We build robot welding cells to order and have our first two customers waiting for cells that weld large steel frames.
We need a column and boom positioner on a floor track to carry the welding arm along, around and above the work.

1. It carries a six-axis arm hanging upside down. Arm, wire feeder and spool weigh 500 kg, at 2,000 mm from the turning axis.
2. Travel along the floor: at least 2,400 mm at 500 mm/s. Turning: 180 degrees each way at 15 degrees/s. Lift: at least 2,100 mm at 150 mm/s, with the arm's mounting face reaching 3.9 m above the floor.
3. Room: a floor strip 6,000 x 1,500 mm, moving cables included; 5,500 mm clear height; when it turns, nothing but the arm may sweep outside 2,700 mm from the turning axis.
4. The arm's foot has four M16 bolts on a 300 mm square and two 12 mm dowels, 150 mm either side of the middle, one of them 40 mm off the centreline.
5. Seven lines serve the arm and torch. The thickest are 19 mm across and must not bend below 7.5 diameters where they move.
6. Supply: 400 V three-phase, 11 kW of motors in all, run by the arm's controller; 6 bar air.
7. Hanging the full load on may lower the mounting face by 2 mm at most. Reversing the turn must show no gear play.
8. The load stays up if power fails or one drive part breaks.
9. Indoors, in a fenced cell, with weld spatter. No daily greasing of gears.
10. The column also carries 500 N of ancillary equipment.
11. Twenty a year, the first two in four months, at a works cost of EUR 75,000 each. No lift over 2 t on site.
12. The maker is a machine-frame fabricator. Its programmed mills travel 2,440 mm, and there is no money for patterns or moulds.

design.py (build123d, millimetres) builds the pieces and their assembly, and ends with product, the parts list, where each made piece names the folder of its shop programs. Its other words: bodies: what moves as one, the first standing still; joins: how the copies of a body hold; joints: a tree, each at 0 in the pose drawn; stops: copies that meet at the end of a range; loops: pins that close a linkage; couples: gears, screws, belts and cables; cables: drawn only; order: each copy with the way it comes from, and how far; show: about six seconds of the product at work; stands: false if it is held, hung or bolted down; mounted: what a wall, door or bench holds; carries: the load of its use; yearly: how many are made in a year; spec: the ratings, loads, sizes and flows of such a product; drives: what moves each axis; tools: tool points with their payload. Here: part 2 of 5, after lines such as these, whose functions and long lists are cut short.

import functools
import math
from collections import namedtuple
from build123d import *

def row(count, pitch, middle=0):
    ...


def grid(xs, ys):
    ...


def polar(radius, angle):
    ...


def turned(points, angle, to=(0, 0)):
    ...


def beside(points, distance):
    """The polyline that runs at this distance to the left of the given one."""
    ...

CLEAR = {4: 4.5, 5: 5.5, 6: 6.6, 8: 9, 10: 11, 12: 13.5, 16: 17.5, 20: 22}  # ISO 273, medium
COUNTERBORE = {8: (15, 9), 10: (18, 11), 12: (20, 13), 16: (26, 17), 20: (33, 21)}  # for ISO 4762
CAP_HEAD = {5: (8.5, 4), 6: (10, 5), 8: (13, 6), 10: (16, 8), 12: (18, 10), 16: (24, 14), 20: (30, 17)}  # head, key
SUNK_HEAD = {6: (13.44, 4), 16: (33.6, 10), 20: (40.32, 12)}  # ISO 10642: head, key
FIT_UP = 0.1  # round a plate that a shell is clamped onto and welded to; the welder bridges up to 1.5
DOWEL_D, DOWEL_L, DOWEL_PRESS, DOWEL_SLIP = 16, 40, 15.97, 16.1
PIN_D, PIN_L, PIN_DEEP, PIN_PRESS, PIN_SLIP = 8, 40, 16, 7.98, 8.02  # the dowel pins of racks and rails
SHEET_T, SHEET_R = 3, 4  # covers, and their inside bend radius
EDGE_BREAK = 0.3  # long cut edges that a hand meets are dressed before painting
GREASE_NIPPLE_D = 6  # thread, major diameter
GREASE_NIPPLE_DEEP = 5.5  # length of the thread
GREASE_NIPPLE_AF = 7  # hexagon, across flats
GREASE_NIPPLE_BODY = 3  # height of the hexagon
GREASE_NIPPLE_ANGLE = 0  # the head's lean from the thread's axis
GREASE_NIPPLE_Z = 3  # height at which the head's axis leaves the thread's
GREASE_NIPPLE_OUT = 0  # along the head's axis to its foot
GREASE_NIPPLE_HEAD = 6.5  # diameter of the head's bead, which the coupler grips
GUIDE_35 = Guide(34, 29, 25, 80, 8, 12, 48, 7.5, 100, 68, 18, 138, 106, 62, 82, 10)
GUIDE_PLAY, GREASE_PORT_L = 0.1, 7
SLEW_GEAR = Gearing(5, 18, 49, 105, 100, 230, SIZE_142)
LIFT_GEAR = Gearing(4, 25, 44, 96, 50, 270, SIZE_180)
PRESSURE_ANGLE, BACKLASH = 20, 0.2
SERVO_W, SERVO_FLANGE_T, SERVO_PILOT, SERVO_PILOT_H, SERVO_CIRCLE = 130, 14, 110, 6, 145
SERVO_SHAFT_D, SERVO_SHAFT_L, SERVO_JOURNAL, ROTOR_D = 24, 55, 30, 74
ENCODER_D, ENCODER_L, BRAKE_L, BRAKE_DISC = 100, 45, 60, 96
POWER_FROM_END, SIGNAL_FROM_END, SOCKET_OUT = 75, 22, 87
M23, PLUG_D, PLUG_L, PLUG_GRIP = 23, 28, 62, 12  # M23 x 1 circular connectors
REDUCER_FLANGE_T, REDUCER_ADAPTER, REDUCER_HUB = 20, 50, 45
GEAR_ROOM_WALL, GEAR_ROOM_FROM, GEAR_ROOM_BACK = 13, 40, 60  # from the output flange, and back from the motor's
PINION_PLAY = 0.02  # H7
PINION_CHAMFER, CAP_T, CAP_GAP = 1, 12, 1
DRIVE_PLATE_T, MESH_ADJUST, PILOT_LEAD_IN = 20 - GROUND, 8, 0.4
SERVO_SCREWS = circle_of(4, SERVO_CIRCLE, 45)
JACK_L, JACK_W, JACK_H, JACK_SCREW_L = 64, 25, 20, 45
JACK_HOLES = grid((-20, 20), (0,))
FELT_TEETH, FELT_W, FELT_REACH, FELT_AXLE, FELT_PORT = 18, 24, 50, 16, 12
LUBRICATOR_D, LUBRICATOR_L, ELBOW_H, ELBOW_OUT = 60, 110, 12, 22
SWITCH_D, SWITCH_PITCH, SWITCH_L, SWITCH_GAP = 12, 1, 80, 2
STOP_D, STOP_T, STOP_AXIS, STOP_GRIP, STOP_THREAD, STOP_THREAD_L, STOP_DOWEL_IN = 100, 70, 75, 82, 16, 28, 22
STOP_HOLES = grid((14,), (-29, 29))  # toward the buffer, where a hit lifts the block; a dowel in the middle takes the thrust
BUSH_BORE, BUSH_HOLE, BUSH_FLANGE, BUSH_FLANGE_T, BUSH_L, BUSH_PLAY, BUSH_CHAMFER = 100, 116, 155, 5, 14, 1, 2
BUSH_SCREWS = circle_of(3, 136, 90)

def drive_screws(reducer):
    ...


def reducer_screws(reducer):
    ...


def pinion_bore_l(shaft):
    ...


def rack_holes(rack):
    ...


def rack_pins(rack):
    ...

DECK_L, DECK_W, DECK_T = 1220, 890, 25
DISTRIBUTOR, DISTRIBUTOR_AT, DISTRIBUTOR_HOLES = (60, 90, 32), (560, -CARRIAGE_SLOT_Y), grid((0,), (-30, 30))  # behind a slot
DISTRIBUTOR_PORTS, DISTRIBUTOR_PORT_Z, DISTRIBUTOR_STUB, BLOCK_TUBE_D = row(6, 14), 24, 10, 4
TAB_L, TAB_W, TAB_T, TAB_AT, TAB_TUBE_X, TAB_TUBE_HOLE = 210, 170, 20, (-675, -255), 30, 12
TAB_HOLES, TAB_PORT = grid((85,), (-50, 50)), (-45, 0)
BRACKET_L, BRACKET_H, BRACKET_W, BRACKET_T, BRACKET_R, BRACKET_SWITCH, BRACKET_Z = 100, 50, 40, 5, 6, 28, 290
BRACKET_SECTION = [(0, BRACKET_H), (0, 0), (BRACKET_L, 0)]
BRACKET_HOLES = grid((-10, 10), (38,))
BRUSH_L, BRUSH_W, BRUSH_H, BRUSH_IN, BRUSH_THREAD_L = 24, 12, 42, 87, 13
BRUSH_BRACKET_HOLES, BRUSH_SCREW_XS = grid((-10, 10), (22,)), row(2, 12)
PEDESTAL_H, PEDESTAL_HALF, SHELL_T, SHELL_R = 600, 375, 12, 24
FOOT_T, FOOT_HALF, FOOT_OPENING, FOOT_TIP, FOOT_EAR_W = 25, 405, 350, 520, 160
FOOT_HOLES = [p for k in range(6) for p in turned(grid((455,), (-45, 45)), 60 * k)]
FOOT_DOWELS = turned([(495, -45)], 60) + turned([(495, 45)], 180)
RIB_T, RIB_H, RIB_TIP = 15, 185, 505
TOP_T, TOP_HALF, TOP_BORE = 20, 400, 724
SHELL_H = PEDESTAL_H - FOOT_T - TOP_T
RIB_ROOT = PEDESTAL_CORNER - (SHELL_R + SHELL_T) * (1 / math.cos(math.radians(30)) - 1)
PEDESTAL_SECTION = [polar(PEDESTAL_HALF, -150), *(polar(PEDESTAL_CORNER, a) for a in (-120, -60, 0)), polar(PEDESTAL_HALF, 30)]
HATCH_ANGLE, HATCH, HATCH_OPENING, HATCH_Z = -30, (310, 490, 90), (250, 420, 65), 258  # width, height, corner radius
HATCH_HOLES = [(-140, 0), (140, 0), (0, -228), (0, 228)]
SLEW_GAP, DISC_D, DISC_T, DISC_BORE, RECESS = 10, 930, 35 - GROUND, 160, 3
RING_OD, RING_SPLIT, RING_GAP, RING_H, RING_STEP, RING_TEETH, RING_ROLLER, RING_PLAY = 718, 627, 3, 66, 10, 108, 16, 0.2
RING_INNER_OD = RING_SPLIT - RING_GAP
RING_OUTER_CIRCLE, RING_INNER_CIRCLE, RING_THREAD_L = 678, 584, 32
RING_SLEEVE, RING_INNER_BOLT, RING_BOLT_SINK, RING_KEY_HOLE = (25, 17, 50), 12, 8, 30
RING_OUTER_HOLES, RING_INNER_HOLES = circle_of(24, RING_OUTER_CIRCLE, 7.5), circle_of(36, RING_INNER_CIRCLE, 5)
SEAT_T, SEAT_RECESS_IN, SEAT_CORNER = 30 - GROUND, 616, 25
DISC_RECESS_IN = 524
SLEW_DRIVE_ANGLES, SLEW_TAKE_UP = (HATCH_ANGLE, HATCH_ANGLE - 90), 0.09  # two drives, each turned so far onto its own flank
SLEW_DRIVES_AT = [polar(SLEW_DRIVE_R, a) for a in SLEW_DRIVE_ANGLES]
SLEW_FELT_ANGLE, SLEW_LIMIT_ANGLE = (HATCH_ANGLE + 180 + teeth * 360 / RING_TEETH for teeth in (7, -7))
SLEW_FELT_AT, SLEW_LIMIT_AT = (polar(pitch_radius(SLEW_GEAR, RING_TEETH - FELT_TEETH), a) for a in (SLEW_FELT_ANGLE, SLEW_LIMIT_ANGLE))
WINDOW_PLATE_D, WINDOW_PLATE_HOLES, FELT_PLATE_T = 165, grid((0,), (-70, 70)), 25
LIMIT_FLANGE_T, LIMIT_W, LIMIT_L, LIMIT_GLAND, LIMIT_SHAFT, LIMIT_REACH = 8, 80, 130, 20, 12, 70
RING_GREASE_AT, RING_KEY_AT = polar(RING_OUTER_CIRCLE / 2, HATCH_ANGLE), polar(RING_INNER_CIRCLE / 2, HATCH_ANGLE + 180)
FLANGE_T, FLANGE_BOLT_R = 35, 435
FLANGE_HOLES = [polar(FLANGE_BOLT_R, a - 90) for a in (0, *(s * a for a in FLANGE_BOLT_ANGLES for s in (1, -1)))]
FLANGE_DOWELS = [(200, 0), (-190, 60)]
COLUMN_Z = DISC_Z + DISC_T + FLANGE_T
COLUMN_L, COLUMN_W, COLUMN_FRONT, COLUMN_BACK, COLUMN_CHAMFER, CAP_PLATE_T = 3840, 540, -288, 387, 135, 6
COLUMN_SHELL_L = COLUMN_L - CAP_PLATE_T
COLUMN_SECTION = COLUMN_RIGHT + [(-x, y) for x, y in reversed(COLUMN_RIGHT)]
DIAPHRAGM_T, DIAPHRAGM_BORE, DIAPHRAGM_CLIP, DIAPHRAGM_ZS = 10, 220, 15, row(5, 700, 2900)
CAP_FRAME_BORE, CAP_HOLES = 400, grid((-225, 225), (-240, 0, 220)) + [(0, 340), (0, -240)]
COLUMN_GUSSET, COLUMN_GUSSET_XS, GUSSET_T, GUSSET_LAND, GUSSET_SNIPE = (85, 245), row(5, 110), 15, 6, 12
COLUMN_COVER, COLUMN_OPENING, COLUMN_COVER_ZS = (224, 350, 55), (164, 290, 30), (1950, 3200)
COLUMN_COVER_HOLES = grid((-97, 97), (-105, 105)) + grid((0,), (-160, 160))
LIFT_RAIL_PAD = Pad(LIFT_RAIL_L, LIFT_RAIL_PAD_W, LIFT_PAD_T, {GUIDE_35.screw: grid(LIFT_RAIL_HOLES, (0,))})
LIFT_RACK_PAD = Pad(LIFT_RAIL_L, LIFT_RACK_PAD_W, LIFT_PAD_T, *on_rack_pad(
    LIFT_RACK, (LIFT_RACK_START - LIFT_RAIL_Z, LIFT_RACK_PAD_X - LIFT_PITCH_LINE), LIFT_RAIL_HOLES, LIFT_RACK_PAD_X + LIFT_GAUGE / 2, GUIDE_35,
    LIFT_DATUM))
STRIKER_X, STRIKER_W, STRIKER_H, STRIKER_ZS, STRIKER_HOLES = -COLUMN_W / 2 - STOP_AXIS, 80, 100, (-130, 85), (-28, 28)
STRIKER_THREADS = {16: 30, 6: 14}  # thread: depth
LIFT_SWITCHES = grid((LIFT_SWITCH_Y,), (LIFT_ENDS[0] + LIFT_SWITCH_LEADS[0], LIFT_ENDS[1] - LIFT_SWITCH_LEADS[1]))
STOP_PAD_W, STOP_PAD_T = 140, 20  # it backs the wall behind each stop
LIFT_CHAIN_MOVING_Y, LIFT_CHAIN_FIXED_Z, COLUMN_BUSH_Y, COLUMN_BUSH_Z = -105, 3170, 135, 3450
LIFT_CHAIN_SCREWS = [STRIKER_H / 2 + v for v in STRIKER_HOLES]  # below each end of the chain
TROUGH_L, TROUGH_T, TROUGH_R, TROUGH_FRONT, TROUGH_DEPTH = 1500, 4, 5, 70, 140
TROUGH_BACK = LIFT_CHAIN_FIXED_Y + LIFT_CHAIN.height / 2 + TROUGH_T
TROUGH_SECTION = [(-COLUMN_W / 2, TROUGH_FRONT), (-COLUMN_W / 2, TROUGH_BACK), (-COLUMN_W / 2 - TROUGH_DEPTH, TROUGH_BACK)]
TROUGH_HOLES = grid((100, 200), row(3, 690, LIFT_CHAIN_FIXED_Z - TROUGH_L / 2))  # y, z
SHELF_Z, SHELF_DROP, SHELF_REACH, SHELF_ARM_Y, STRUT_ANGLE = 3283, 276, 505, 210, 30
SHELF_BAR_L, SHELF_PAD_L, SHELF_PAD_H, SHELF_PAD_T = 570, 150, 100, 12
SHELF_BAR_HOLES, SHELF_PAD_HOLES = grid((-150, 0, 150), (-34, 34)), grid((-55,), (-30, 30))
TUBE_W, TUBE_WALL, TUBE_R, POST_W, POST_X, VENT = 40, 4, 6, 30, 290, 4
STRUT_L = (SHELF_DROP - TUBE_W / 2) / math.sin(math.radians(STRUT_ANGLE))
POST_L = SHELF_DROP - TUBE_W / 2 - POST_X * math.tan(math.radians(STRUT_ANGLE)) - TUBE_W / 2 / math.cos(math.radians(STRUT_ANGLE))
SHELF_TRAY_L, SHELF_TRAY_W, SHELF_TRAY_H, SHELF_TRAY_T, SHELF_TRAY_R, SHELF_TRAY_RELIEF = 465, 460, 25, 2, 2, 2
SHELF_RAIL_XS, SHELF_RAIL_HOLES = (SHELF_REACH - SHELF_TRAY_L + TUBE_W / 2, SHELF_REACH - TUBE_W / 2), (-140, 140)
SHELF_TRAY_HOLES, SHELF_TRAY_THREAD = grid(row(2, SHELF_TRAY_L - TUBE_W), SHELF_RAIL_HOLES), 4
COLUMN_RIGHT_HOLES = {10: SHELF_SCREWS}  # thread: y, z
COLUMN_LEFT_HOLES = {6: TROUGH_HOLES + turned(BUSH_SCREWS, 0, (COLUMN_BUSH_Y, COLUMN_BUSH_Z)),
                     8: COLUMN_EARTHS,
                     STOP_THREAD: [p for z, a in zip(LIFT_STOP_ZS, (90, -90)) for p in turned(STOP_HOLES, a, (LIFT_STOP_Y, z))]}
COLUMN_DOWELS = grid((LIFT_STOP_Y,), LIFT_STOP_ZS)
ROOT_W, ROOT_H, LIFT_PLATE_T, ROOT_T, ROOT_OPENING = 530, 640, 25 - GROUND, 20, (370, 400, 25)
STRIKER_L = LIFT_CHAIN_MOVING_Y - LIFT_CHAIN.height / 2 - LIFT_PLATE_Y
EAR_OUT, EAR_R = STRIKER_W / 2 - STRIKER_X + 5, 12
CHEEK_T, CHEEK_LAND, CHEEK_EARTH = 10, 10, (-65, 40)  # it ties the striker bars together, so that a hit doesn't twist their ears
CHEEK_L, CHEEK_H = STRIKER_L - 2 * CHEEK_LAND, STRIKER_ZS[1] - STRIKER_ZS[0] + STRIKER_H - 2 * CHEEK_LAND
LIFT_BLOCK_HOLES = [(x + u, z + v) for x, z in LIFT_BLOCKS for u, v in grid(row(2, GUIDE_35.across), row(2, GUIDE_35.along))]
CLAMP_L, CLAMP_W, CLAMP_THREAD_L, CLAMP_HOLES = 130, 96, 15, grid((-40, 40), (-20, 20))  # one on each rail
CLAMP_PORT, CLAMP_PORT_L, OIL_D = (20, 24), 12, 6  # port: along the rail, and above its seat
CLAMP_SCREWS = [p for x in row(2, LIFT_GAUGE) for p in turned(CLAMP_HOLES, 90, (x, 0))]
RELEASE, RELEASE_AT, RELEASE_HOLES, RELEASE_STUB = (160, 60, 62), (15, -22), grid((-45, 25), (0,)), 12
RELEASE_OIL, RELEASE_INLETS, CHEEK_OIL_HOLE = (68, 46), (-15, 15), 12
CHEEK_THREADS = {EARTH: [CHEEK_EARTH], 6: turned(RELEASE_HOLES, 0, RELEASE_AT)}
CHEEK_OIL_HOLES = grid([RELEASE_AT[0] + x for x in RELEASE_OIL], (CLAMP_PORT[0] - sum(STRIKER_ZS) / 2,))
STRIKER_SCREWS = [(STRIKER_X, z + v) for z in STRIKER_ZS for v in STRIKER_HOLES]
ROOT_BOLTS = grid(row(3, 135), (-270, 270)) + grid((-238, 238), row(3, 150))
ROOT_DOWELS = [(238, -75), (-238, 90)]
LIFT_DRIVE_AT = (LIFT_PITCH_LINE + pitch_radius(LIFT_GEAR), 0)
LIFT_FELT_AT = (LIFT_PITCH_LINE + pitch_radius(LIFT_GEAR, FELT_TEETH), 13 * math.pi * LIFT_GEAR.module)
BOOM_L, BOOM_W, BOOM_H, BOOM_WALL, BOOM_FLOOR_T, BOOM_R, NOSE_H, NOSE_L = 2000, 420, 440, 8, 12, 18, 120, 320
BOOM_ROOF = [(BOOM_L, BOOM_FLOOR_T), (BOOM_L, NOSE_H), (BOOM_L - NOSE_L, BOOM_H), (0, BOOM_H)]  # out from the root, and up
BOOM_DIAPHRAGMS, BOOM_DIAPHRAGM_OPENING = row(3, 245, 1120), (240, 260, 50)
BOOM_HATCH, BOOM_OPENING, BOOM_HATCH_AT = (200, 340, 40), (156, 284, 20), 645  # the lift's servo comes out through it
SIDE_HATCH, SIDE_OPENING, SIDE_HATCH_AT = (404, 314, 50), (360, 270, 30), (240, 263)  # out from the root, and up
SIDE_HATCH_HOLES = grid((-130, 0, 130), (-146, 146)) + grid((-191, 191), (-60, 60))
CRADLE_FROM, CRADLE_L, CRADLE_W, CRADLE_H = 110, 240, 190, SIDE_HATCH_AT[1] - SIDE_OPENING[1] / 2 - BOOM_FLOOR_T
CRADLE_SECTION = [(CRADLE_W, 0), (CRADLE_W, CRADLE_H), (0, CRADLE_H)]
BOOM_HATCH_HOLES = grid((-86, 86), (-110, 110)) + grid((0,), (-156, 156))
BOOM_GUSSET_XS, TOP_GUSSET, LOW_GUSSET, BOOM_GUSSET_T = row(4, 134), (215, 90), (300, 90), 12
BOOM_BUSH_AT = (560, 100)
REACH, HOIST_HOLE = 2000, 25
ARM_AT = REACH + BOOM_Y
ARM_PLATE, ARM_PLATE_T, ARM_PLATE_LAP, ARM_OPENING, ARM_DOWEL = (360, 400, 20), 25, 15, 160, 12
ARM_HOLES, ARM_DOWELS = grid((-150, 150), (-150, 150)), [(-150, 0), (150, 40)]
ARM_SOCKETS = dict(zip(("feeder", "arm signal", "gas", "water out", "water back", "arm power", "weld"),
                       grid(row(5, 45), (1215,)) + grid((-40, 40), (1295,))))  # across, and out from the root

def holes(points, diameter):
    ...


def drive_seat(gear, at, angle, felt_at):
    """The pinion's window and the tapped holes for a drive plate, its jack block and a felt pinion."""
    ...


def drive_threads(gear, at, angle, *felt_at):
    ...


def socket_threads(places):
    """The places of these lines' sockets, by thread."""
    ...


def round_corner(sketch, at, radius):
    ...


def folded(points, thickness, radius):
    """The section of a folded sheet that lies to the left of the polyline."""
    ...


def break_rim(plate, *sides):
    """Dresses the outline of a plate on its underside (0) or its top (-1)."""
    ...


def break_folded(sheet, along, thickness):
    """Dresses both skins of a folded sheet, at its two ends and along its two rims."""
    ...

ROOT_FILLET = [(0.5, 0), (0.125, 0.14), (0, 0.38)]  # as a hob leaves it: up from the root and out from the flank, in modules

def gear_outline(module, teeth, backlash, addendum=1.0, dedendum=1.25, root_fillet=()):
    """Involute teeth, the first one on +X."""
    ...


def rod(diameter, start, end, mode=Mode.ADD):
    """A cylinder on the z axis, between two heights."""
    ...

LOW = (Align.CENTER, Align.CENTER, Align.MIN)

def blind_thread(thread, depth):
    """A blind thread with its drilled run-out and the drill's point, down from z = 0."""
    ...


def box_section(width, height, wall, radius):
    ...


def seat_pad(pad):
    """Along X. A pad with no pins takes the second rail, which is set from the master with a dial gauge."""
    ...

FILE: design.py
def make_lubricator_bracket():
    with BuildPart() as bracket:
        with BuildSketch():
            RectangleRounded(TAB_L, TAB_W, 8)
            holes(TAB_HOLES, CLEAR[8])
            holes([TAB_PORT], FELT_PORT)
            holes([(TAB_TUBE_X, 0)], TAB_TUBE_HOLE)
        extrude(amount=TAB_T)
        break_rim(bracket, 0, -1)
    return bracket.part


def make_brush_bracket():
    with BuildPart() as bracket:
        with BuildSketch(Plane.YZ):
            add(folded(BRACKET_SECTION, BRACKET_T, BRACKET_R))
        extrude(amount=BRACKET_W / 2, both=True)
        with Locations(*((0, BRUSH_IN + x) for x in BRUSH_SCREW_XS)):
            Hole(CLEAR[5] / 2)
        with BuildSketch(Plane.XZ):
            with Locations(*BRUSH_BRACKET_HOLES):
                Circle(CLEAR[6] / 2)
        extrude(amount=-BRACKET_T, mode=Mode.SUBTRACT)
    return bracket.part


def make_switch_bracket():
    with BuildPart() as bracket:
        with BuildSketch(Plane.YZ):
            add(folded(BRACKET_SECTION, BRACKET_T, BRACKET_R))
        extrude(amount=BRACKET_W / 2, both=True)
        with Locations((0, BRACKET_SWITCH)):
            Hole(SWITCH_D / 2)
        with BuildSketch(Plane.XZ):
            with Locations(*BRACKET_HOLES):
                Circle(CLEAR[6] / 2)
        extrude(amount=-BRACKET_T, mode=Mode.SUBTRACT)
    return bracket.part


# ---------------------------------------------------------------- pedestal

def make_pedestal_foot():
    with BuildPart() as foot:
        with BuildSketch():
            RegularPolygon(FOOT_HALF, 6, major_radius=False)
            with PolarLocations(FOOT_TIP / 2, 6):
                RectangleRounded(FOOT_TIP, FOOT_EAR_W, 15)
            Rectangle(DECK_L, DECK_W, mode=Mode.INTERSECT)  # the ears end flush with the deck
            RegularPolygon(FOOT_OPENING, 6, major_radius=False, mode=Mode.SUBTRACT)
            holes(FOOT_HOLES, CLEAR[16])
            holes(FOOT_DOWELS, DOWEL_SLIP)
        extrude(amount=FOOT_T)
        break_rim(foot, 0, -1)
    return foot.part


HATCH_PLANE = Plane((*polar(PEDESTAL_HALF, HATCH_ANGLE), HATCH_Z), x_dir=polar(1, HATCH_ANGLE + 90), z_dir=polar(1, HATCH_ANGLE))


def make_pedestal_shell():
    """One half; the other half brings a second hatch to the back"""
    with BuildPart() as shell:
        extrude(folded(PEDESTAL_SECTION, SHELL_T, SHELL_R), SHELL_H)
        with BuildSketch(HATCH_PLANE):
            RectangleRounded(*HATCH_OPENING)
            with Locations(*HATCH_HOLES):
                Circle(6 / 2)
        extrude(amount=-SHELL_T, mode=Mode.SUBTRACT)
    return shell.part


def gusset(base, height, thickness):
    """A triangle with blunt tips, sniped to clear the weld in the corner."""
    with BuildPart() as plate:
        with BuildSketch():
            Polygon((GUSSET_SNIPE, 0), (base, 0), (base, GUSSET_LAND), (GUSSET_LAND, height), (0, height), (0, GUSSET_SNIPE), align=None)
        extrude(amount=thickness)
    return plate.part


def make_pedestal_rib():
    return gusset(RIB_TIP - RIB_ROOT, RIB_H, RIB_T)


SEAT_THREADS = {thread: [p for at, a in zip(SLEW_DRIVES_AT, SLEW_DRIVE_ANGLES) for p in drive_threads(SLEW_GEAR, at, a - 90)[thread]]
                for thread in (12, 8)}
SEAT_THREADS[8] += turned(WINDOW_PLATE_HOLES, SLEW_FELT_ANGLE, SLEW_FELT_AT) + turned(WINDOW_PLATE_HOLES, SLEW_LIMIT_ANGLE, SLEW_LIMIT_AT)
SEAT_THREADS[6] = BUSH_SCREWS + [RING_GREASE_AT]


def make_ring_seat():
    with BuildPart() as seat:
        with BuildSketch() as outline:
            RegularPolygon(PEDESTAL_HALF - SHELL_T - FIT_UP, 6, major_radius=False)
            chamfer(outline.vertices(), SEAT_CORNER)
            holes([(0, 0)], BUSH_HOLE)
            holes([*SLEW_DRIVES_AT, SLEW_FELT_AT, SLEW_LIMIT_AT], SLEW_GEAR.reducer.plate.window)
            holes(RING_OUTER_HOLES, CLEAR[16])
            holes([RING_KEY_AT], RING_KEY_HOLE)
            for thread, points in SEAT_THREADS.items():
                holes(points, thread)
        extrude(amount=SEAT_T)
        with BuildSketch(Plane.XY.offset(SEAT_T)):
            Circle((RING_OD + RING_PLAY) / 2)
            Circle(SEAT_RECESS_IN / 2, mode=Mode.SUBTRACT)
        extrude(amount=-RECESS, mode=Mode.SUBTRACT)
    return seat.part


def make_felt_plate():
    with BuildPart() as plate:
        with BuildSketch():
            Circle(WINDOW_PLATE_D / 2)
            holes([(0, 0)], FELT_PORT)
            holes(WINDOW_PLATE_HOLES, CLEAR[8])
        extrude(amount=FELT_PLATE_T)
    return plate.part


def make_pedestal_top():
    with BuildPart() as top:
        with BuildSketch() as outline:
            RegularPolygon(TOP_HALF, 6, major_radius=False)
            fillet(outline.vertices(), SHELL_R)
            holes([(0, 0)], TOP_BORE)
        extrude(amount=TOP_T)
        break_rim(top, 0, -1)
    return top.part


def cover_plate(size, screws):
    with BuildPart() as cover:
        with BuildSketch():
            RectangleRounded(*size)
            holes(screws, CLEAR[6])
        extrude(amount=SHEET_T)
        break_rim(cover, -1)
    return cover.part


def make_pedestal_hatch():
    return cover_plate(HATCH, HATCH_HOLES)


def make_turntable_disc():
    with BuildPart() as disc:
        with BuildSketch():
            Circle(DISC_D / 2)
            holes([(0, 0)], DISC_BORE)
            holes(FLANGE_HOLES, 20)
            holes(FLANGE_DOWELS, DOWEL_PRESS)
            holes(RING_INNER_HOLES, RING_INNER_BOLT)
        extrude(amount=DISC_T)
        break_rim(disc, 0, -1)
        with BuildSketch():  # pilots on the inner ring
            Circle((RING_INNER_OD + RING_PLAY) / 2)
            Circle(DISC_RECESS_IN / 2, mode=Mode.SUBTRACT)
        extrude(amount=RECESS, mode=Mode.SUBTRACT)
    return disc.part


# ---------------------------------------------------------------- column

def make_column_flange():
    with BuildPart() as flange:
        with BuildSketch():
            Circle(DISC_D / 2)
            holes([(0, 0)], DIAPHRAGM_BORE)
            holes(FLANGE_DOWELS, DOWEL_SLIP)
        extrude(amount=FLANGE_T)
        break_rim(flange, 0, -1)
        with Locations(*((x, y, FLANGE_T) for x, y in FLANGE_HOLES)):
            CounterBoreHole(CLEAR[20] / 2, COUNTERBORE[20][0] / 2, COUNTERBORE[20][1])
    return flange.part


def make_column_shell():
    side = Plane((0, 0, -COLUMN_Z), x_dir=(0, 1, 0), z_dir=(1, 0, 0))
    with BuildPart() as shell:
        extrude(folded(COLUMN_SECTION, SHELL_T, SHELL_R), COLUMN_SHELL_L)
        with BuildSketch(side.offset(COLUMN_W / 2)):
            for thread, points in COLUMN_RIGHT_HOLES.items():
                with Locations(*points):
                    Circle(thread / 2)
        extrude(amount=-SHELL_T, mode=Mode.SUBTRACT)
        with BuildSketch(side.offset(-COLUMN_W / 2)):
            for thread, points in COLUMN_LEFT_HOLES.items():
                with Locations(*points):
                    Circle(thread / 2)
            with Locations(*LIFT_SWITCHES):
                Circle(SWITCH_D / 2)
            with Locations(*COLUMN_DOWELS):
                Circle(DOWEL_PRESS / 2)
            with Locations((COLUMN_BUSH_Y, COLUMN_BUSH_Z)):
                Circle(BUSH_HOLE / 2)
        extrude(amount=SHELL_T, mode=Mode.SUBTRACT)
    return shell.part


FRONT_PLATE_HOLES = [p for z in COLUMN_COVER_ZS for p in turned(COLUMN_COVER_HOLES, 0, (0, z - COLUMN_Z))]


def make_column_front():
    with BuildPart() as front:
        with BuildSketch():
            Rectangle(COLUMN_W, COLUMN_SHELL_L, align=(Align.CENTER, Align.MIN))
            with Locations(*((0, z - COLUMN_Z) for z in COLUMN_COVER_ZS)):
                RectangleRounded(*COLUMN_OPENING, mode=Mode.SUBTRACT)
            holes(FRONT_PLATE_HOLES, 6)
        extrude(amount=SHELL_T)
        break_rim(front, -1)
    return front.part


def column_inside():
    with BuildSketch() as inside:
        Polygon(*beside(COLUMN_SECTION, SHELL_T + FIT_UP), align=None)
        chamfer(inside.vertices(), DIAPHRAGM_CLIP)
    return inside.sketch


def make_column_diaphragm():
    with BuildPart() as plate:
        with BuildSketch():
            add(column_inside())
            holes([(0, 0)], DIAPHRAGM_BORE)
        extrude(amount=DIAPHRAGM_T)
    return plate.part


def make_cap_frame():
    with BuildPart() as plate:
        with BuildSketch():
            add(column_inside())
            holes([(0, 0)], CAP_FRAME_BORE)
            holes(CAP_HOLES, 6)
        extrude(amount=DIAPHRAGM_T)
    return plate.part


def make_column_cap():
    with BuildPart() as cap:
        with BuildSketch() as outline:
            Polygon((COLUMN_W / 2, COLUMN_FRONT), *COLUMN_SECTION[1:-1], (-COLUMN_W / 2, COLUMN_FRONT), align=None)
            fillet(outline.vertices().filter_by_position(Axis.Y, 0, COLUMN_BACK), SHELL_R + SHELL_T)
        extrude(amount=CAP_PLATE_T)
        break_rim(cap, -1)
        with Locations(*((x, y, CAP_PLATE_T) for x, y in CAP_HOLES)):
            CounterSinkHole(CLEAR[6] / 2, SUNK_HEAD[6][0] / 2, counter_sink_angle=90)
    return cap.part


def make_column_gusset():
    return gusset(*COLUMN_GUSSET, GUSSET_T)


def make_column_cover():
    return cover_plate(COLUMN_COVER, COLUMN_COVER_HOLES)


def make_lift_rail_pad():
    return seat_pad(LIFT_RAIL_PAD)


def make_lift_rack_pad():
    return seat_pad(LIFT_RACK_PAD)


def make_stop_pad():
    with BuildPart() as pad:
        with BuildSketch():
            RectangleRounded(STOP_PAD_W, STOP_PAD_W, 10)
            holes(STOP_HOLES, STOP_THREAD)
            holes([(0, 0)], DOWEL_PRESS)
        extrude(amount=STOP_PAD_T)
    return pad.part


def make_lift_trough():
    """Its top end lies at z = 0."""
    with BuildPart() as trough:
        extrude(folded(TROUGH_SECTION, TROUGH_T, TROUGH_R), -TROUGH_L)
        break_folded(trough, Axis.Z, TROUGH_T)
        with BuildSketch(Plane.YZ):
            with Locations(*((y, z - LIFT_CHAIN_FIXED_Z) for y, z in TROUGH_HOLES)):
                Circle(CLEAR[6] / 2)
        extrude(amount=-COLUMN_W, mode=Mode.SUBTRACT)
        with BuildSketch(Plane.XZ):
            with Locations(*((STRIKER_X, -drop) for drop in LIFT_CHAIN_SCREWS)):
                Circle(CLEAR[6] / 2)
        extrude(amount=-TROUGH_BACK, mode=Mode.SUBTRACT)
    return trough.part


def make_cable_bush():
    """The flange lies on z = 0 and the spigot points down."""
    with BuildPart() as bush:
        rod(BUSH_FLANGE, 0, BUSH_FLANGE_T)
        rod(BUSH_HOLE - BUSH_PLAY, -BUSH_L, 0)
        Hole(BUSH_BORE / 2)
        chamfer([e for e in bush.edges().filter_by(GeomType.CIRCLE) if abs(e.radius - BUSH_BORE / 2) < 0.01], BUSH_CHAMFER)
        chamfer(bush.faces().sort_by(Axis.Z)[0].outer_wire().edges(), 1)
        with Locations(*BUSH_SCREWS):
            Hole(CLEAR[6] / 2)
    return bush.part


# ---------------------------------------------------------------- shelf

def make_shelf_bar():
    with BuildPart() as bar:
        with BuildSketch():
            RectangleRounded(SHELF_BAR_L, SHELF_PAD_H, 6)
            holes(SHELF_BAR_HOLES, CLEAR[10])
        extrude(amount=SHELF_PAD_T)
        break_rim(bar, -1)
    return bar.part


def make_shelf_pad():
    with BuildPart() as pad:
        with BuildSketch():
            RectangleRounded(SHELF_PAD_L, SHELF_PAD_H, 6)
            holes(SHELF_PAD_HOLES, CLEAR[10])
        extrude(amount=SHELF_PAD_T)
        break_rim(pad, -1)
    return pad.part


Tube = namedtuple("Tube", "width start end mitres holes")  # holes: diameter and places along the top wall
SHELF_ARM = Tube(TUBE_W, 0, SHELF_RAIL_XS[1], (0, -45), (VENT, ()))
SHELF_FRONT_RAIL = Tube(TUBE_W, -SHELF_ARM_Y, SHELF_ARM_Y, (45, -45), (SHELF_TRAY_THREAD, SHELF_RAIL_HOLES))
SHELF_BACK_RAIL = Tube(TUBE_W, TUBE_W / 2 - SHELF_ARM_Y, SHELF_ARM_Y - TUBE_W / 2, (0, 0), (SHELF_TRAY_THREAD, SHELF_RAIL_HOLES))
SHELF_STRUT = Tube(TUBE_W, 0, STRUT_L, (STRUT_ANGLE, STRUT_ANGLE - 90), (VENT, (TUBE_W,)))
SHELF_POST = Tube(POST_W, 0, POST_L, (STRUT_ANGLE, 0), (VENT, (POST_L / 2,)))


def sawn_tube(tube):
    """Square tube along X; a mitre moves an end by its tangent times y."""
    first, last = (tube.width * math.tan(math.radians(a)) for a in tube.mitres)
    with BuildPart() as piece:
        with BuildSketch(Plane.YZ.offset(tube.start - 2 * tube.width)):
            add(box_section(tube.width, tube.width, TUBE_WALL, TUBE_R))
        extrude(amount=tube.end - tube.start + 4 * tube.width)
        with BuildSketch():
            Polygon((tube.start - first, -tube.width), (tube.end - last, -tube.width), (tube.end + last, tube.width), (tube.start + first, tube.width),
                    align=None)
        extrude(amount=tube.width, both=True, mode=Mode.INTERSECT)
        for x in tube.holes[1]:
            with Locations((x, 0)):
                Cylinder(tube.holes[0] / 2, tube.width, align=LOW, mode=Mode.SUBTRACT)
    return piece.part


def make_shelf_arm():
    return sawn_tube(SHELF_ARM)


def make_shelf_front_rail():
    return sawn_tube(SHELF_FRONT_RAIL)


def make_shelf_back_rail():
    return sawn_tube(SHELF_BACK_RAIL)


def make_shelf_strut():
    return sawn_tube(SHELF_STRUT)


def make_shelf_post():
    return sawn_tube(SHELF_POST)


def make_shelf_tray():
    """Four lips, with open corners."""
    corner = SHELF_TRAY_T + SHELF_TRAY_R + SHELF_TRAY_RELIEF
    with BuildPart() as tray:
        for plane, width, length in ((Plane.YZ, SHELF_TRAY_W, SHELF_TRAY_L), (Plane.XZ, SHELF_TRAY_L, SHELF_TRAY_W)):
            with BuildSketch(plane):
                add(folded([(-width / 2, SHELF_TRAY_H), (-width / 2, 0), (width / 2, 0), (width / 2, SHELF_TRAY_H)], SHELF_TRAY_T, SHELF_TRAY_R))
            extrude(amount=length / 2 - corner, both=True)
        chamfer(tray.faces().group_by(Axis.Z)[-1].edges(), EDGE_BREAK)
        with Locations(*SHELF_TRAY_HOLES):
            Hole(CLEAR[SHELF_TRAY_THREAD] / 2)
    return tray.part

# ---------------------------------------------------------------- lift carriage and boom

LIFT_PLATE_THREADS = drive_threads(LIFT_GEAR, LIFT_DRIVE_AT, 90, LIFT_FELT_AT) | {20: ROOT_BOLTS}


def make_lift_carriage_plate():
    with BuildPart() as plate:
        with BuildSketch() as outline:
            Rectangle(ROOT_W, ROOT_H)
            with Locations(*grid((0,), STRIKER_ZS)):
                Rectangle(EAR_OUT, STRIKER_H, align=(Align.MAX, Align.CENTER))
            fillet([v for v in outline.vertices() if abs(v.Y) < ROOT_H / 2 - 1], EAR_R)
            drive_seat(LIFT_GEAR, LIFT_DRIVE_AT, 90, LIFT_FELT_AT)
            holes(ROOT_BOLTS, 20)
            holes(ROOT_DOWELS, DOWEL_PRESS)
            holes(STRIKER_SCREWS, CLEAR[16])
        extrude(amount=LIFT_PLATE_T)
        break_rim(plate, 0, -1)
        with Locations(*((x, y, LIFT_PLATE_T) for x, y in LIFT_BLOCK_HOLES + CLAMP_SCREWS)):
            CounterBoreHole(CLEAR[10] / 2, COUNTERBORE[10][0] / 2, COUNTERBORE[10][1])
    return plate.part


def make_striker_bar():
    """Along Z: M16 in the end at the carriage plate, M6 for the chain in the other."""
    with BuildPart() as bar:
        Box(STRIKER_W, STRIKER_H, STRIKER_L, align=LOW)
        with Locations(*(Location((0, y, 0), (180, 0, 0)) for y in STRIKER_HOLES)):
            add(blind_thread(16, STRIKER_THREADS[16]), mode=Mode.SUBTRACT)
        with Locations(*((0, y, STRIKER_L) for y in STRIKER_HOLES)):
            add(blind_thread(6, STRIKER_THREADS[6]), mode=Mode.SUBTRACT)
    return bar.part


def make_striker_cheek():
    with BuildPart() as cheek:
        with BuildSketch():
            RectangleRounded(CHEEK_L, CHEEK_H, 6)
            holes(CHEEK_OIL_HOLES, CHEEK_OIL_HOLE)
            for thread, points in CHEEK_THREADS.items():
                holes(points, thread)
        extrude(amount=CHEEK_T)
        break_rim(cheek, 0, -1)
    return cheek.part


def make_root_flange():
    with BuildPart() as flange:
        with BuildSketch():
            Rectangle(ROOT_W, ROOT_H)
            RectangleRounded(*ROOT_OPENING, mode=Mode.SUBTRACT)
            holes(ROOT_BOLTS, CLEAR[20])
            holes(ROOT_DOWELS, DOWEL_SLIP)
        extrude(amount=ROOT_T)
        break_rim(flange, 0, -1)
    return flange.part


BOOM_FLOOR_SOCKETS = {line: (out, across) for line, (across, out) in ARM_SOCKETS.items()}


def make_boom_floor():
    with BuildPart() as floor:
        with BuildSketch():
            Rectangle(BOOM_L, BOOM_W, align=(Align.MIN, Align.CENTER))
            with Locations((ARM_AT, 0)):
                RectangleRounded(ARM_PLATE[1] - 2 * ARM_PLATE_LAP, ARM_PLATE[0] - 2 * ARM_PLATE_LAP, ARM_PLATE[2], mode=Mode.SUBTRACT)
            for thread, points in socket_threads(BOOM_FLOOR_SOCKETS).items():
                holes(points, thread)
        extrude(amount=BOOM_FLOOR_T)
        break_rim(floor, 0)
    return floor.part


def boom_side():
    inside = beside(BOOM_ROOF, BOOM_WALL)
    with BuildSketch() as side:
        Polygon((0, BOOM_FLOOR_T), *inside, align=None)
        for corner in inside[1:3]:
            round_corner(side, corner, BOOM_R + 2)
    return side.sketch


def make_boom_right_side():
    with BuildPart() as side:
        extrude(boom_side(), BOOM_WALL)
    return side.part


BOOM_LEFT_SCREWS = turned(BUSH_SCREWS, 0, BOOM_BUSH_AT) + turned(SIDE_HATCH_HOLES, 0, SIDE_HATCH_AT)


def make_boom_left_side():
    with BuildPart() as side:
        with BuildSketch():
            add(boom_side())
            holes([BOOM_BUSH_AT], BUSH_HOLE)
            holes(BOOM_LEFT_SCREWS, 6)
            with Locations(SIDE_HATCH_AT):
                RectangleRounded(*SIDE_OPENING, mode=Mode.SUBTRACT)
        extrude(amount=BOOM_WALL)
    return side.part


ROOF_HOLES = turned(BOOM_HATCH_HOLES, 90, (BOOM_HATCH_AT, 0))  # out from the root, and across


def make_boom_roof():
    """Top, slope and nose in one plate; X runs out from the root and Y up."""
    with BuildPart() as roof:
        extrude(folded(BOOM_ROOF, BOOM_WALL, BOOM_R), BOOM_W / 2, both=True)
        break_folded(roof, Axis.Z, BOOM_WALL)
        with BuildSketch(Plane.XZ.offset(-BOOM_H)):
            with Locations((BOOM_HATCH_AT, 0)):
                RectangleRounded(*BOOM_OPENING, rotation=90)
            with Locations(*ROOF_HOLES):
                Circle(6 / 2)
            with Locations((ARM_AT, 0)):  # a rope through it hoists the arm to its plate
                Circle(HOIST_HOLE / 2)
        extrude(amount=BOOM_WALL, mode=Mode.SUBTRACT)
    return roof.part


def make_boom_diaphragm():
    with BuildPart() as plate:
        with BuildSketch() as outline:
            Rectangle(BOOM_W - 2 * BOOM_WALL, BOOM_H - BOOM_WALL - BOOM_FLOOR_T)
            chamfer(outline.vertices(), DIAPHRAGM_CLIP)
            RectangleRounded(*BOOM_DIAPHRAGM_OPENING, mode=Mode.SUBTRACT)
        extrude(amount=BOOM_WALL)
    return plate.part


def make_top_gusset():
    return gusset(*TOP_GUSSET, BOOM_GUSSET_T)


def make_lower_gusset():
    return gusset(*LOW_GUSSET, BOOM_GUSSET_T)


def make_arm_plate():
    with BuildPart() as plate:
        with BuildSketch():
            RectangleRounded(*ARM_PLATE)
            holes([(0, 0)], ARM_OPENING)
            holes(ARM_HOLES, 16)
            holes(ARM_DOWELS, ARM_DOWEL)
        extrude(amount=ARM_PLATE_T)
        break_rim(plate, 0, -1)
    return plate.part


def make_boom_hatch():
    return cover_plate(BOOM_HATCH, BOOM_HATCH_HOLES)


def make_boom_side_hatch():
    return cover_plate(SIDE_HATCH, SIDE_HATCH_HOLES)


def make_drive_cradle():
    with BuildPart() as cradle:
        extrude(folded(CRADLE_SECTION, TROUGH_T, TROUGH_R), CRADLE_L)
    return cradle.part


# ---------------------------------------------------------------- drive pieces

def make_drive_plate(reducer):
    """The reducer stands on top; the slots run along Y, toward the mesh."""
    with BuildPart() as plate:
        with BuildSketch():
            RectangleRounded(reducer.plate.length, reducer.plate.width, 6)
            holes([(0, 0)], reducer.pilot)
            with Locations(*drive_screws(reducer)):
                SlotCenterToCenter(MESH_ADJUST, CLEAR[12], rotation=90, mode=Mode.SUBTRACT)
        extrude(amount=DRIVE_PLATE_T)
        chamfer(plate.faces().sort_by(Axis.Z)[-1].edges().filter_by(GeomType.CIRCLE).sort_by(SortBy.RADIUS)[-1], PILOT_LEAD_IN)
        with Locations(*(Location((x, y, 0), (180, 0, 0)) for x, y in reducer_screws(reducer))):
            CounterBoreHole(CLEAR[reducer.screw] / 2, COUNTERBORE[reducer.screw][0] / 2, COUNTERBORE[reducer.screw][1])
    return plate.part


def make_jack_block():
    with BuildPart() as block:
        Box(JACK_L, JACK_W, JACK_H, align=LOW)
        with Locations(*JACK_HOLES):
            Hole(CLEAR[8] / 2)
        with Locations(Location((0, 0, JACK_H / 2), (90, 0, 0))):
            Hole(10 / 2)
    return block.part


def make_pinion_cap(reducer):
    with BuildPart() as cap:
        rod(reducer.cap, 0, CAP_T)
        chamfer(cap.faces().sort_by(Axis.Z)[-1].edges(), PINION_CHAMFER)
        with Locations((0, 0, CAP_T)):
            CounterSinkHole(CLEAR[reducer.shaft.thread] / 2, SUNK_HEAD[reducer.shaft.thread][0] / 2, counter_sink_angle=90)
    return cap.part


# ---------------------------------------------------------------- bought units

def square_flange(width, start, end, corner):
    with BuildPart() as flange:
        with BuildSketch(Plane.XY.offset(start)) as outline:
            Rectangle(width, width)
            chamfer(outline.vertices(), corner)
        extrude(amount=end - start)
    return flange.part


def m23_socket(length):
    """The threaded, keyed barrel of a receptacle, with its mouth at z = 0."""
    with BuildPart() as barrel:
        rod(M23, -length, 0)
        rod(M23 - 5, -8, 0, Mode.SUBTRACT)
        with Locations((M23 / 2 - 3, 0, -4)):
            Box(2, 3, 8)
    return barrel.part


def make_servo_housing(gear):
    """Flange face at z = 0, then stator, brake and encoder; both receptacles look to -Y."""
    end = gear.servo_l
    brake = end - ENCODER_L - BRAKE_L
    with BuildPart() as housing:
        rod(SERVO_PILOT - 0.04, -SERVO_PILOT_H, 0)
        chamfer(housing.faces().sort_by(Axis.Z)[0].edges(), 0.5)
        add(square_flange(SERVO_W, 0, SERVO_FLANGE_T, 7))
        add(square_flange(SERVO_W, SERVO_FLANGE_T, brake - 2, 40))
        add(square_flange(SERVO_W - 4, brake - 2, brake, 39))
        add(square_flange(SERVO_W, brake, end - ENCODER_L, 40))
        rod(ENCODER_D, end - ENCODER_L, end)
        chamfer(housing.faces().sort_by(Axis.Z)[-1].edges(), 4)
        for back in (POWER_FROM_END, SIGNAL_FROM_END):
            with Locations((0, PLUG_GRIP + 2 - SOCKET_OUT, end - back)):
                Box(PLUG_D, 30, PLUG_D, align=(Align.CENTER, Align.MIN, Align.CENTER))
            with Locations(Location((0, -SOCKET_OUT, end - back), (90, 0, 0))):
                add(m23_socket(PLUG_GRIP + 2))
        rod(SERVO_JOURNAL + 0.06, -SERVO_PILOT_H, end - 15, Mode.SUBTRACT)
        rod(ROTOR_D + 2, 30, brake - 10, Mode.SUBTRACT)
        rod(BRAKE_DISC + 2, brake + 19.7, brake + 30.3, Mode.SUBTRACT)
        with Locations(*SERVO_SCREWS):
            Hole(CLEAR[8] / 2, SERVO_FLANGE_T)
    return housing.part


def make_servo_rotor(gear):
    brake = gear.servo_l - ENCODER_L - BRAKE_L
    with BuildPart() as rotor:
        rod(SERVO_SHAFT_D, -SERVO_SHAFT_L, -SERVO_PILOT_H)
        chamfer(rotor.faces().sort_by(Axis.Z)[0].edges(), 1)
        rod(SERVO_JOURNAL, -SERVO_PILOT_H, gear.servo_l - 16)
        rod(ROTOR_D, 32, brake - 12)
        rod(BRAKE_DISC, brake + 20, brake + 30)
    return rotor.part


ADAPTER_THREAD_L, HUB_CLAMP_D, HUB_SLIT, SUN_D = 16, 58, 2, 22
HUB_CLAMP_FROM, HUB_CLAMP_TO = -35, -10  # from the motor's flange, as is the screw
HUB_SCREW_X, HUB_SCREW_GRIP = 19, 10
HUB_SCREW = Location((HUB_SCREW_X, -HUB_SCREW_GRIP, (HUB_CLAMP_FROM + HUB_CLAMP_TO) / 2), (90, 0, 0))


@functools.cache
def make_reducer_housing(reducer):
    """Output flange at z = 0, motor flange at the top."""
    top = reducer.length
    with BuildPart() as housing:
        rod(reducer.pilot - 0.04, -reducer.pilot_h, 0)
        chamfer(housing.faces().sort_by(Axis.Z)[0].edges(), 1)
        add(square_flange(reducer.width, 0, REDUCER_FLANGE_T, 8))
        rod(reducer.width - 4, REDUCER_FLANGE_T, top - REDUCER_ADAPTER)
        add(square_flange(SERVO_W, top - REDUCER_ADAPTER, top, 7))
        rod(reducer.shaft.journal + 0.06, -reducer.pilot_h, GEAR_ROOM_FROM, Mode.SUBTRACT)
        rod(reducer.width - 2 * GEAR_ROOM_WALL, GEAR_ROOM_FROM, top - GEAR_ROOM_BACK, Mode.SUBTRACT)
        rod(REDUCER_HUB + 0.06, top - GEAR_ROOM_BACK, top + HUB_CLAMP_FROM, Mode.SUBTRACT)
        rod(HUB_CLAMP_D + 12, top + HUB_CLAMP_FROM, top, Mode.SUBTRACT)
        rod(SERVO_PILOT, top - SERVO_PILOT_H - 1, top, Mode.SUBTRACT)
        with Locations(*reducer_screws(reducer)):
            Hole(reducer.screw / 2, REDUCER_FLANGE_T)
        with Locations(*((x, y, top) for x, y in SERVO_SCREWS)):
            Hole(8 / 2, ADAPTER_THREAD_L)
        with Locations(Pos(0, 0, top) * HUB_SCREW):  # the way for the key
            Cylinder(6, reducer.width, align=LOW, mode=Mode.SUBTRACT)
    return housing.part


@functools.cache
def make_reducer_output(reducer):
    """Output shaft with its planet carrier; the keyway looks to +Y."""
    shaft, key, room_to = reducer.shaft, reducer.shaft.key, reducer.length - GEAR_ROOM_BACK
    with BuildPart() as output:
        rod(shaft.d, -shaft.end, -shaft.shoulder)
        chamfer(output.faces().sort_by(Axis.Z)[0].edges(), 1)
        rod(shaft.journal, -shaft.shoulder, GEAR_ROOM_FROM + 0.2)
        rod(reducer.width - 2 * GEAR_ROOM_WALL - 4, GEAR_ROOM_FROM + 0.2, room_to - 0.2)
        rod(SUN_D + 2, room_to - 41, room_to, Mode.SUBTRACT)
        rod(shaft.thread, -shaft.end, shaft.thread_l - shaft.end, Mode.SUBTRACT)
        with BuildSketch(Plane.XZ.offset(key.seat - shaft.d / 2)):
            with Locations((0, -(shaft.shoulder + shaft.end) / 2)):
                SlotOverall(key.length, key.width, rotation=90)
        extrude(amount=-key.height, mode=Mode.SUBTRACT)
    return output.part


@functools.cache
def make_reducer_input(reducer):
    """Sun gear with the slit hub that clamps the motor's shaft."""
    top = reducer.length
    room_to, clamp_from, clamp_to = top - GEAR_ROOM_BACK, top + HUB_CLAMP_FROM, top + HUB_CLAMP_TO
    with BuildPart() as hub:
        rod(SUN_D, room_to - 40, room_to + 0.2)
        rod(REDUCER_HUB, room_to + 0.2, clamp_from + 0.2)
        rod(HUB_CLAMP_D, clamp_from + 0.2, clamp_to)
        rod(SERVO_SHAFT_D, top - SERVO_SHAFT_L - 1, clamp_to, Mode.SUBTRACT)
        chamfer(hub.faces().sort_by(Axis.Z)[-1].inner_wires()[0].edges(), 0.5)
        with Locations((0, 0, top - SERVO_SHAFT_L - 1)):
            Box(HUB_CLAMP_D, HUB_SLIT, SERVO_SHAFT_L, align=(Align.MIN, Align.CENTER, Align.MIN), mode=Mode.SUBTRACT)
        with Locations(Pos(0, 0, top) * HUB_SCREW):
            rod(11, 0, HUB_CLAMP_D, Mode.SUBTRACT)
            rod(CLEAR[6], -HUB_SCREW_GRIP, 0, Mode.SUBTRACT)
            rod(6, -HUB_CLAMP_D, 0, Mode.SUBTRACT)
    return hub.part


def make_pinion(gear):
    """The hub's end, which stops on the shaft's shoulder, lies at z = 0; the teeth are at the far end."""
    shaft = gear.reducer.shaft
    length = gear.reach - shaft.shoulder
    with BuildPart() as wheel:
        rod(gear.reducer.hub, 0, length - gear.width)
        chamfer(wheel.faces().sort_by(Axis.Z)[0].edges(), PINION_CHAMFER)
        with BuildSketch(Plane.XY.offset(length)):
            add(gear_outline(gear.module, gear.teeth, BACKLASH, root_fillet=ROOT_FILLET))
        extrude(amount=-gear.width)
        with Locations((0, 0, length)):
            CounterBoreHole((shaft.d + PINION_PLAY) / 2, gear.reducer.cap / 2 + CAP_GAP, length - pinion_bore_l(shaft))
        chamfer(wheel.faces().sort_by(Axis.Z)[0].inner_wires()[0].edges(), PINION_CHAMFER)
        with BuildSketch():
            Rectangle(shaft.d / 2 + shaft.key.keyway, shaft.key.width, align=(Align.MIN, Align.CENTER))
        extrude(amount=pinion_bore_l(shaft), mode=Mode.SUBTRACT)
    return wheel.part


def make_parallel_key(sizes):
    with BuildPart() as key:
        with BuildSketch():
            SlotOverall(sizes.length, sizes.width)
        extrude(amount=sizes.height)
        chamfer(key.faces().sort_by(Axis.Z)[0].edges() + key.faces().sort_by(Axis.Z)[-1].edges(), 0.5)
    return key.part


def raceway(grow):
    """The row of crossed rollers, as a ring of square section."""
    with BuildPart() as rollers:
        with BuildSketch(Plane.XZ):
            with Locations((RING_SPLIT / 2, RING_H / 2)):
                Rectangle(RING_ROLLER + grow, RING_ROLLER + grow, rotation=45)
        revolve(axis=Axis.Z)
    return rollers.part


def make_slewing_outer_ring():
    with BuildPart() as ring:
        rod(RING_OD, 0, RING_H - RING_STEP)
        chamfer(ring.edges().filter_by(GeomType.CIRCLE), 1)
        Hole((RING_SPLIT + RING_GAP) / 2)
        rod(RING_SPLIT + RING_GAP, RING_H - RING_STEP - 3, RING_H - RING_STEP)  # the lip seal
        Hole(RING_INNER_OD / 2 + 0.05)
        add(raceway(0.1), mode=Mode.SUBTRACT)
        with Locations(*RING_OUTER_HOLES):
            rod(16, 0, RING_THREAD_L, Mode.SUBTRACT)
        with Locations(RING_GREASE_AT):  # the mouth of its grease way
            Cylinder(2.5, 10, align=LOW, mode=Mode.SUBTRACT)
    return ring.part


def make_slewing_inner_ring():
    with BuildPart() as ring:
        rod(RING_INNER_OD, RING_STEP, RING_H)
        chamfer(ring.faces().sort_by(Axis.Z)[-1].edges(), 1)
        add(raceway(0))
        extrude(gear_outline(SLEW_GEAR.module, RING_TEETH, 0, addendum=1.25, dedendum=0.9), RING_H, mode=Mode.SUBTRACT)
        with Locations(*(Location((x, y, RING_STEP), (180, 0, 0)) for x, y in RING_INNER_HOLES)):
            CounterBoreHole(CLEAR[RING_INNER_BOLT] / 2, COUNTERBORE[RING_INNER_BOLT][0] / 2, RING_BOLT_SINK)
    return ring.part


def make_bolt_sleeve():
    outside, bore, length = RING_SLEEVE
    with BuildPart() as sleeve:
        rod(outside, 0, length)
        Hole(bore / 2)
    return sleeve.part


def make_slew_limit_switch():
    """Its flange bears on z = 0; worm, cams and contacts lie in the case below, and the lead leaves at the bottom."""
    with BuildPart() as case:
        rod(WINDOW_PLATE_D, -LIMIT_FLANGE_T, 0)
        with BuildSketch():
            RectangleRounded(LIMIT_W, LIMIT_W, 10)
        extrude(amount=-LIMIT_L)
        add(hexagon(22, -LIMIT_L - LIMIT_GLAND, -LIMIT_L))
        rod(3 * LIMIT_SHAFT, 0, LIMIT_REACH - FELT_W - 0.2)
        rod(LIMIT_SHAFT + 0.06, -LIMIT_L / 2, LIMIT_REACH, Mode.SUBTRACT)
        rod(2 * LIMIT_SHAFT + 1, -LIMIT_L / 2 - 0.2, 10.2 - LIMIT_L / 2, Mode.SUBTRACT)
        with Locations(*WINDOW_PLATE_HOLES):
            Hole(CLEAR[8] / 2)
    return case.part


def make_slew_limit_pinion():
    with BuildPart() as wheel:
        with BuildSketch(Plane.XY.offset(LIMIT_REACH)):
            add(gear_outline(SLEW_GEAR.module, FELT_TEETH, BACKLASH))
        extrude(amount=-FELT_W)
        rod(LIMIT_SHAFT, -LIMIT_L / 2, LIMIT_REACH)
        rod(2 * LIMIT_SHAFT, -LIMIT_L / 2, 10 - LIMIT_L / 2)  # the worm
    return wheel.part


def rail_bar(guide, length, play):
    w, n, h = guide.width / 2 + play, guide.waist / 2 + play, guide.height
    half = [(w, -play), (w, h * 0.45), (n, h * 0.58), (n, h * 0.68), (w, h * 0.8), (w, h * 0.95 + play), (w - h * 0.05, h + play)]
    with BuildPart() as bar:
        with BuildSketch(Plane.YZ):
            Polygon(*half, *((-y, z) for y, z in reversed(half)), align=None)
        extrude(amount=length / 2, both=True)
    return bar.part


def make_rail(guide, length, places):
    with BuildPart() as rail:
        add(rail_bar(guide, length, 0))
        with Locations(*((x, 0, guide.height) for x in places)):
            CounterBoreHole(CLEAR[guide.screw] / 2, CAP_HEAD[guide.screw][0] / 2 + 0.5, guide.sink)
    return rail.part


def make_block(guide):
    with BuildPart() as block:
        with Locations((0, 0, guide.top - guide.flange)):
            Box(guide.steel_l, guide.block_w, guide.flange, align=LOW)
        chamfer(block.edges().filter_by(Axis.X).group_by(Axis.Z)[-1], 1)
        with Locations((0, 0, guide.gap)):
            Box(guide.steel_l, guide.body_w, guide.top - guide.gap, align=LOW)
            Box(guide.block_l, guide.body_w - 2, guide.top - guide.gap - 2, align=LOW)  # end caps with their scrapers
        add(rail_bar(guide, guide.block_l, GUIDE_PLAY), mode=Mode.SUBTRACT)
        with Locations(*(Location((x, y, guide.gap), (180, 0, 0)) for x, y in block_holes(guide))):
            CounterBoreHole(guide.thread / 2, COUNTERBORE[10][0] / 2, guide.top - guide.flange - guide.gap)
        with Locations(block_port(guide)):
            rod(GREASE_NIPPLE_D, -GREASE_PORT_L, 0, Mode.SUBTRACT)
    return block.part


def block_holes(guide):
    return grid(row(2, guide.along), row(2, guide.across))


def block_port(guide):
    """The grease port in the +X end cap."""
    return Location((guide.block_l / 2, 0, (guide.height + guide.top) / 2), (0, 90, 0))


BLOCK_ELBOW_H, BLOCK_ELBOW_OUT = 10, 16


def make_block_elbow():
    with BuildPart() as elbow:
        rod(GREASE_NIPPLE_D, -GREASE_NIPPLE_DEEP, 0)
        add(hexagon(10, 0, 4))
        rod(9, 4, BLOCK_ELBOW_H + 5)
        with Locations(Location((0, 0, BLOCK_ELBOW_H), (0, 90, 0))):
            Cylinder(4, BLOCK_ELBOW_OUT, align=LOW)
            Cylinder(1.25, BLOCK_ELBOW_OUT, align=LOW, mode=Mode.SUBTRACT)
        rod(2.5, -GREASE_NIPPLE_DEEP, BLOCK_ELBOW_H + 1, Mode.SUBTRACT)
    return elbow.part


DISTRIBUTOR_INLET = Location((DISTRIBUTOR[0] / 2, 0, DISTRIBUTOR_PORT_Z), (0, 90, 0))


def make_grease_distributor():
    """Its seat lies on z = 0, with the inlet to +X and the outlets to -X."""
    with BuildPart() as block:
        Box(*DISTRIBUTOR, align=LOW)
        with Locations(*(Location((-DISTRIBUTOR[0] / 2, y, DISTRIBUTOR_PORT_Z), (0, -90, 0)) for y in DISTRIBUTOR_PORTS)):
            rod(10, 0, DISTRIBUTOR_STUB)
            rod(BLOCK_TUBE_D, 0, DISTRIBUTOR_STUB, Mode.SUBTRACT)
        with Locations(DISTRIBUTOR_INLET):
            rod(GREASE_NIPPLE_D, -GREASE_PORT_L, 0, Mode.SUBTRACT)
        with Locations(*DISTRIBUTOR_HOLES):
            Hole(CLEAR[5] / 2)
    return block.part


RELEASE_PORTS = [Location((x, RELEASE[1] / 2, RELEASE[2] / 2), (-90, 0, 0)) for x in RELEASE_OIL]
RELEASE_PORTS += [Location((-RELEASE[0] / 2, y, RELEASE[2] / 2), (0, -90, 0)) for y in RELEASE_INLETS]


def make_clamp_release():
    """Its seat lies on z = 0; two oil ports look to +Y, the air inlet and the valve's gland to -X."""
    with BuildPart() as unit:
        Box(*RELEASE, align=LOW)
        chamfer(unit.edges().filter_by(Axis.X), 6)
        with Locations(*RELEASE_PORTS):
            add(hexagon(14, 0, RELEASE_STUB))
        with Locations(*RELEASE_HOLES):
            Hole(CLEAR[6] / 2)
    return unit.part


def make_rail_clamp():
    guide = GUIDE_35
    with BuildPart() as clamp:
        with Locations((0, 0, guide.gap)):
            Box(CLAMP_L, CLAMP_W, guide.top - guide.gap, align=LOW)
        chamfer(clamp.edges().filter_by(Axis.Z), 4)
        with Locations(Location((CLAMP_PORT[0], CLAMP_W / 2, CLAMP_PORT[1]), (-90, 0, 0))):
            Cylinder(7, CLAMP_PORT_L, align=LOW)
        add(rail_bar(guide, CLAMP_L, 0.3), mode=Mode.SUBTRACT)
        with Locations(*((x, y, guide.top) for x, y in CLAMP_HOLES)):
            Hole(10 / 2, CLAMP_THREAD_L + 3)
    return clamp.part


def make_rack(rack):
    """Along +X from the middle of a gap; the pitch line is y = 0 and the teeth point to +Y."""
    m, pitch, slope = rack.module, math.pi * rack.module, math.tan(math.radians(PRESSURE_ANGLE))
    tooth = [(pitch / 4 - 1.25 * m * slope, -1.25 * m), (pitch / 4 + m * slope, m), (3 * pitch / 4 - m * slope, m),
             (3 * pitch / 4 + 1.25 * m * slope, -1.25 * m)]
    teeth = sum(rack.lengths)
    length = teeth * pitch
    with BuildPart() as bar:
        with BuildSketch():
            Polygon((0, m - rack.size), (0, -1.25 * m), *((x + k * pitch, y) for k in range(teeth) for x, y in tooth), (length, -1.25 * m),
                    (length, m - rack.size), align=None)
            holes(rack_pins(rack), PIN_SLIP)
        extrude(amount=rack.size)
        with Locations(*((x, y, rack.size) for x, y in rack_holes(rack))):
            CounterBoreHole(CLEAR[8] / 2, COUNTERBORE[8][0] / 2, COUNTERBORE[8][1])
    return bar.part


def make_felt_pinion(gear, reach=FELT_REACH):
    with BuildPart() as felt:
        rod(FELT_AXLE + 10, 0.3, reach - FELT_W)
        with BuildSketch(Plane.XY.offset(reach)):
            add(gear_outline(gear.module, FELT_TEETH, BACKLASH))
        extrude(amount=-FELT_W)
        Hole(FELT_AXLE / 2 + 0.05)
    return felt.part


PORT_L, ELBOW_THREAD_L = 12, 7  # threads of axle and lubricator, and of the elbow


def make_felt_axle(reach):
    with BuildPart() as axle:
        rod(FELT_PORT, -PORT_L, 0)
        rod(FELT_AXLE, 0, reach + 0.3)
        with BuildSketch(Plane.XY.offset(reach + 0.3)):
            RegularPolygon(11, 6, major_radius=False)
        extrude(amount=5)
        rod(4, -PORT_L, reach - FELT_W / 2, Mode.SUBTRACT)  # the grease way
        with Locations((0, 0, reach - FELT_W / 2)):
            Cylinder(1.5, FELT_AXLE + 1, rotation=(90, 0, 0), mode=Mode.SUBTRACT)
    return axle.part


def make_lubricator():
    with BuildPart() as cartridge:
        with BuildSketch(Plane.XZ):
            r = LUBRICATOR_D / 2
            Polygon((2, -PORT_L), (FELT_PORT / 2, -PORT_L), (FELT_PORT / 2, 0), (11, 0), (11, 10), (r - 2, 28), (r - 2, LUBRICATOR_L - 30),
                    (r, LUBRICATOR_L - 30), (r, LUBRICATOR_L - 3), (r - 3, LUBRICATOR_L), (0, LUBRICATOR_L), (0, 10), (2, 10), align=None)
        revolve(axis=Axis.Z)
    return cartridge.part


def make_grease_elbow():
    with BuildPart() as elbow:
        rod(FELT_PORT, -ELBOW_THREAD_L, 0)
        with BuildSketch():
            RegularPolygon(8.5, 6, major_radius=False)
        extrude(amount=5)
        rod(13, 5, ELBOW_H + 7)
        with Locations(Location((0, 0, ELBOW_H), (0, 90, 0))):
            Cylinder(6, ELBOW_OUT, align=LOW)
            Cylinder(2, ELBOW_OUT, align=LOW, mode=Mode.SUBTRACT)
        rod(4, -ELBOW_THREAD_L, ELBOW_H + 1, Mode.SUBTRACT)
    return elbow.part


def make_grease_nipple_nipple():
    lean = math.radians(GREASE_NIPPLE_ANGLE)
    along = (math.sin(lean), 0, math.cos(lean))
    with BuildPart() as nipple:
        Cylinder(GREASE_NIPPLE_D / 2, GREASE_NIPPLE_DEEP, align=(Align.CENTER, Align.CENTER, Align.MAX))
        chamfer(nipple.edges().group_by(Axis.Z)[0], 0.6)
        with BuildSketch():
            RegularPolygon(GREASE_NIPPLE_AF / 2, 6, major_radius=False, rotation=30)  # a flat faces +x
        extrude(amount=GREASE_NIPPLE_BODY)
        with BuildSketch(Plane(origin=(0, 0, GREASE_NIPPLE_Z), x_dir=(along[2], 0, -along[0]), z_dir=(0, -1, 0))):  # half the head
            f = GREASE_NIPPLE_OUT
            Polygon((0, 0), (3, 0), (3, f), (2.45, f + 1.4), (2.45, f + 2.8), (GREASE_NIPPLE_HEAD / 2, f + 3.8),
                    (GREASE_NIPPLE_HEAD / 2, f + 4.9), (1.6, f + 7.5), (0, f + 7.5), align=None)
        revolve(axis=Axis((0, 0, GREASE_NIPPLE_Z), along))
        with Locations(Plane(origin=(0, 0, GREASE_NIPPLE_Z), x_dir=(along[2], 0, -along[0]), z_dir=along).offset(GREASE_NIPPLE_OUT + 7.5)):
            Cylinder(1, 1, mode=Mode.SUBTRACT)
            with Locations((0, 0, -0.9)):
                Sphere(0.9)  # the ball that closes it
        with Locations((0, 0, -GREASE_NIPPLE_DEEP)):
            Cylinder(1.25, GREASE_NIPPLE_DEEP + GREASE_NIPPLE_Z, align=(Align.CENTER, Align.CENTER, Align.MIN), mode=Mode.SUBTRACT)
    return nipple.part
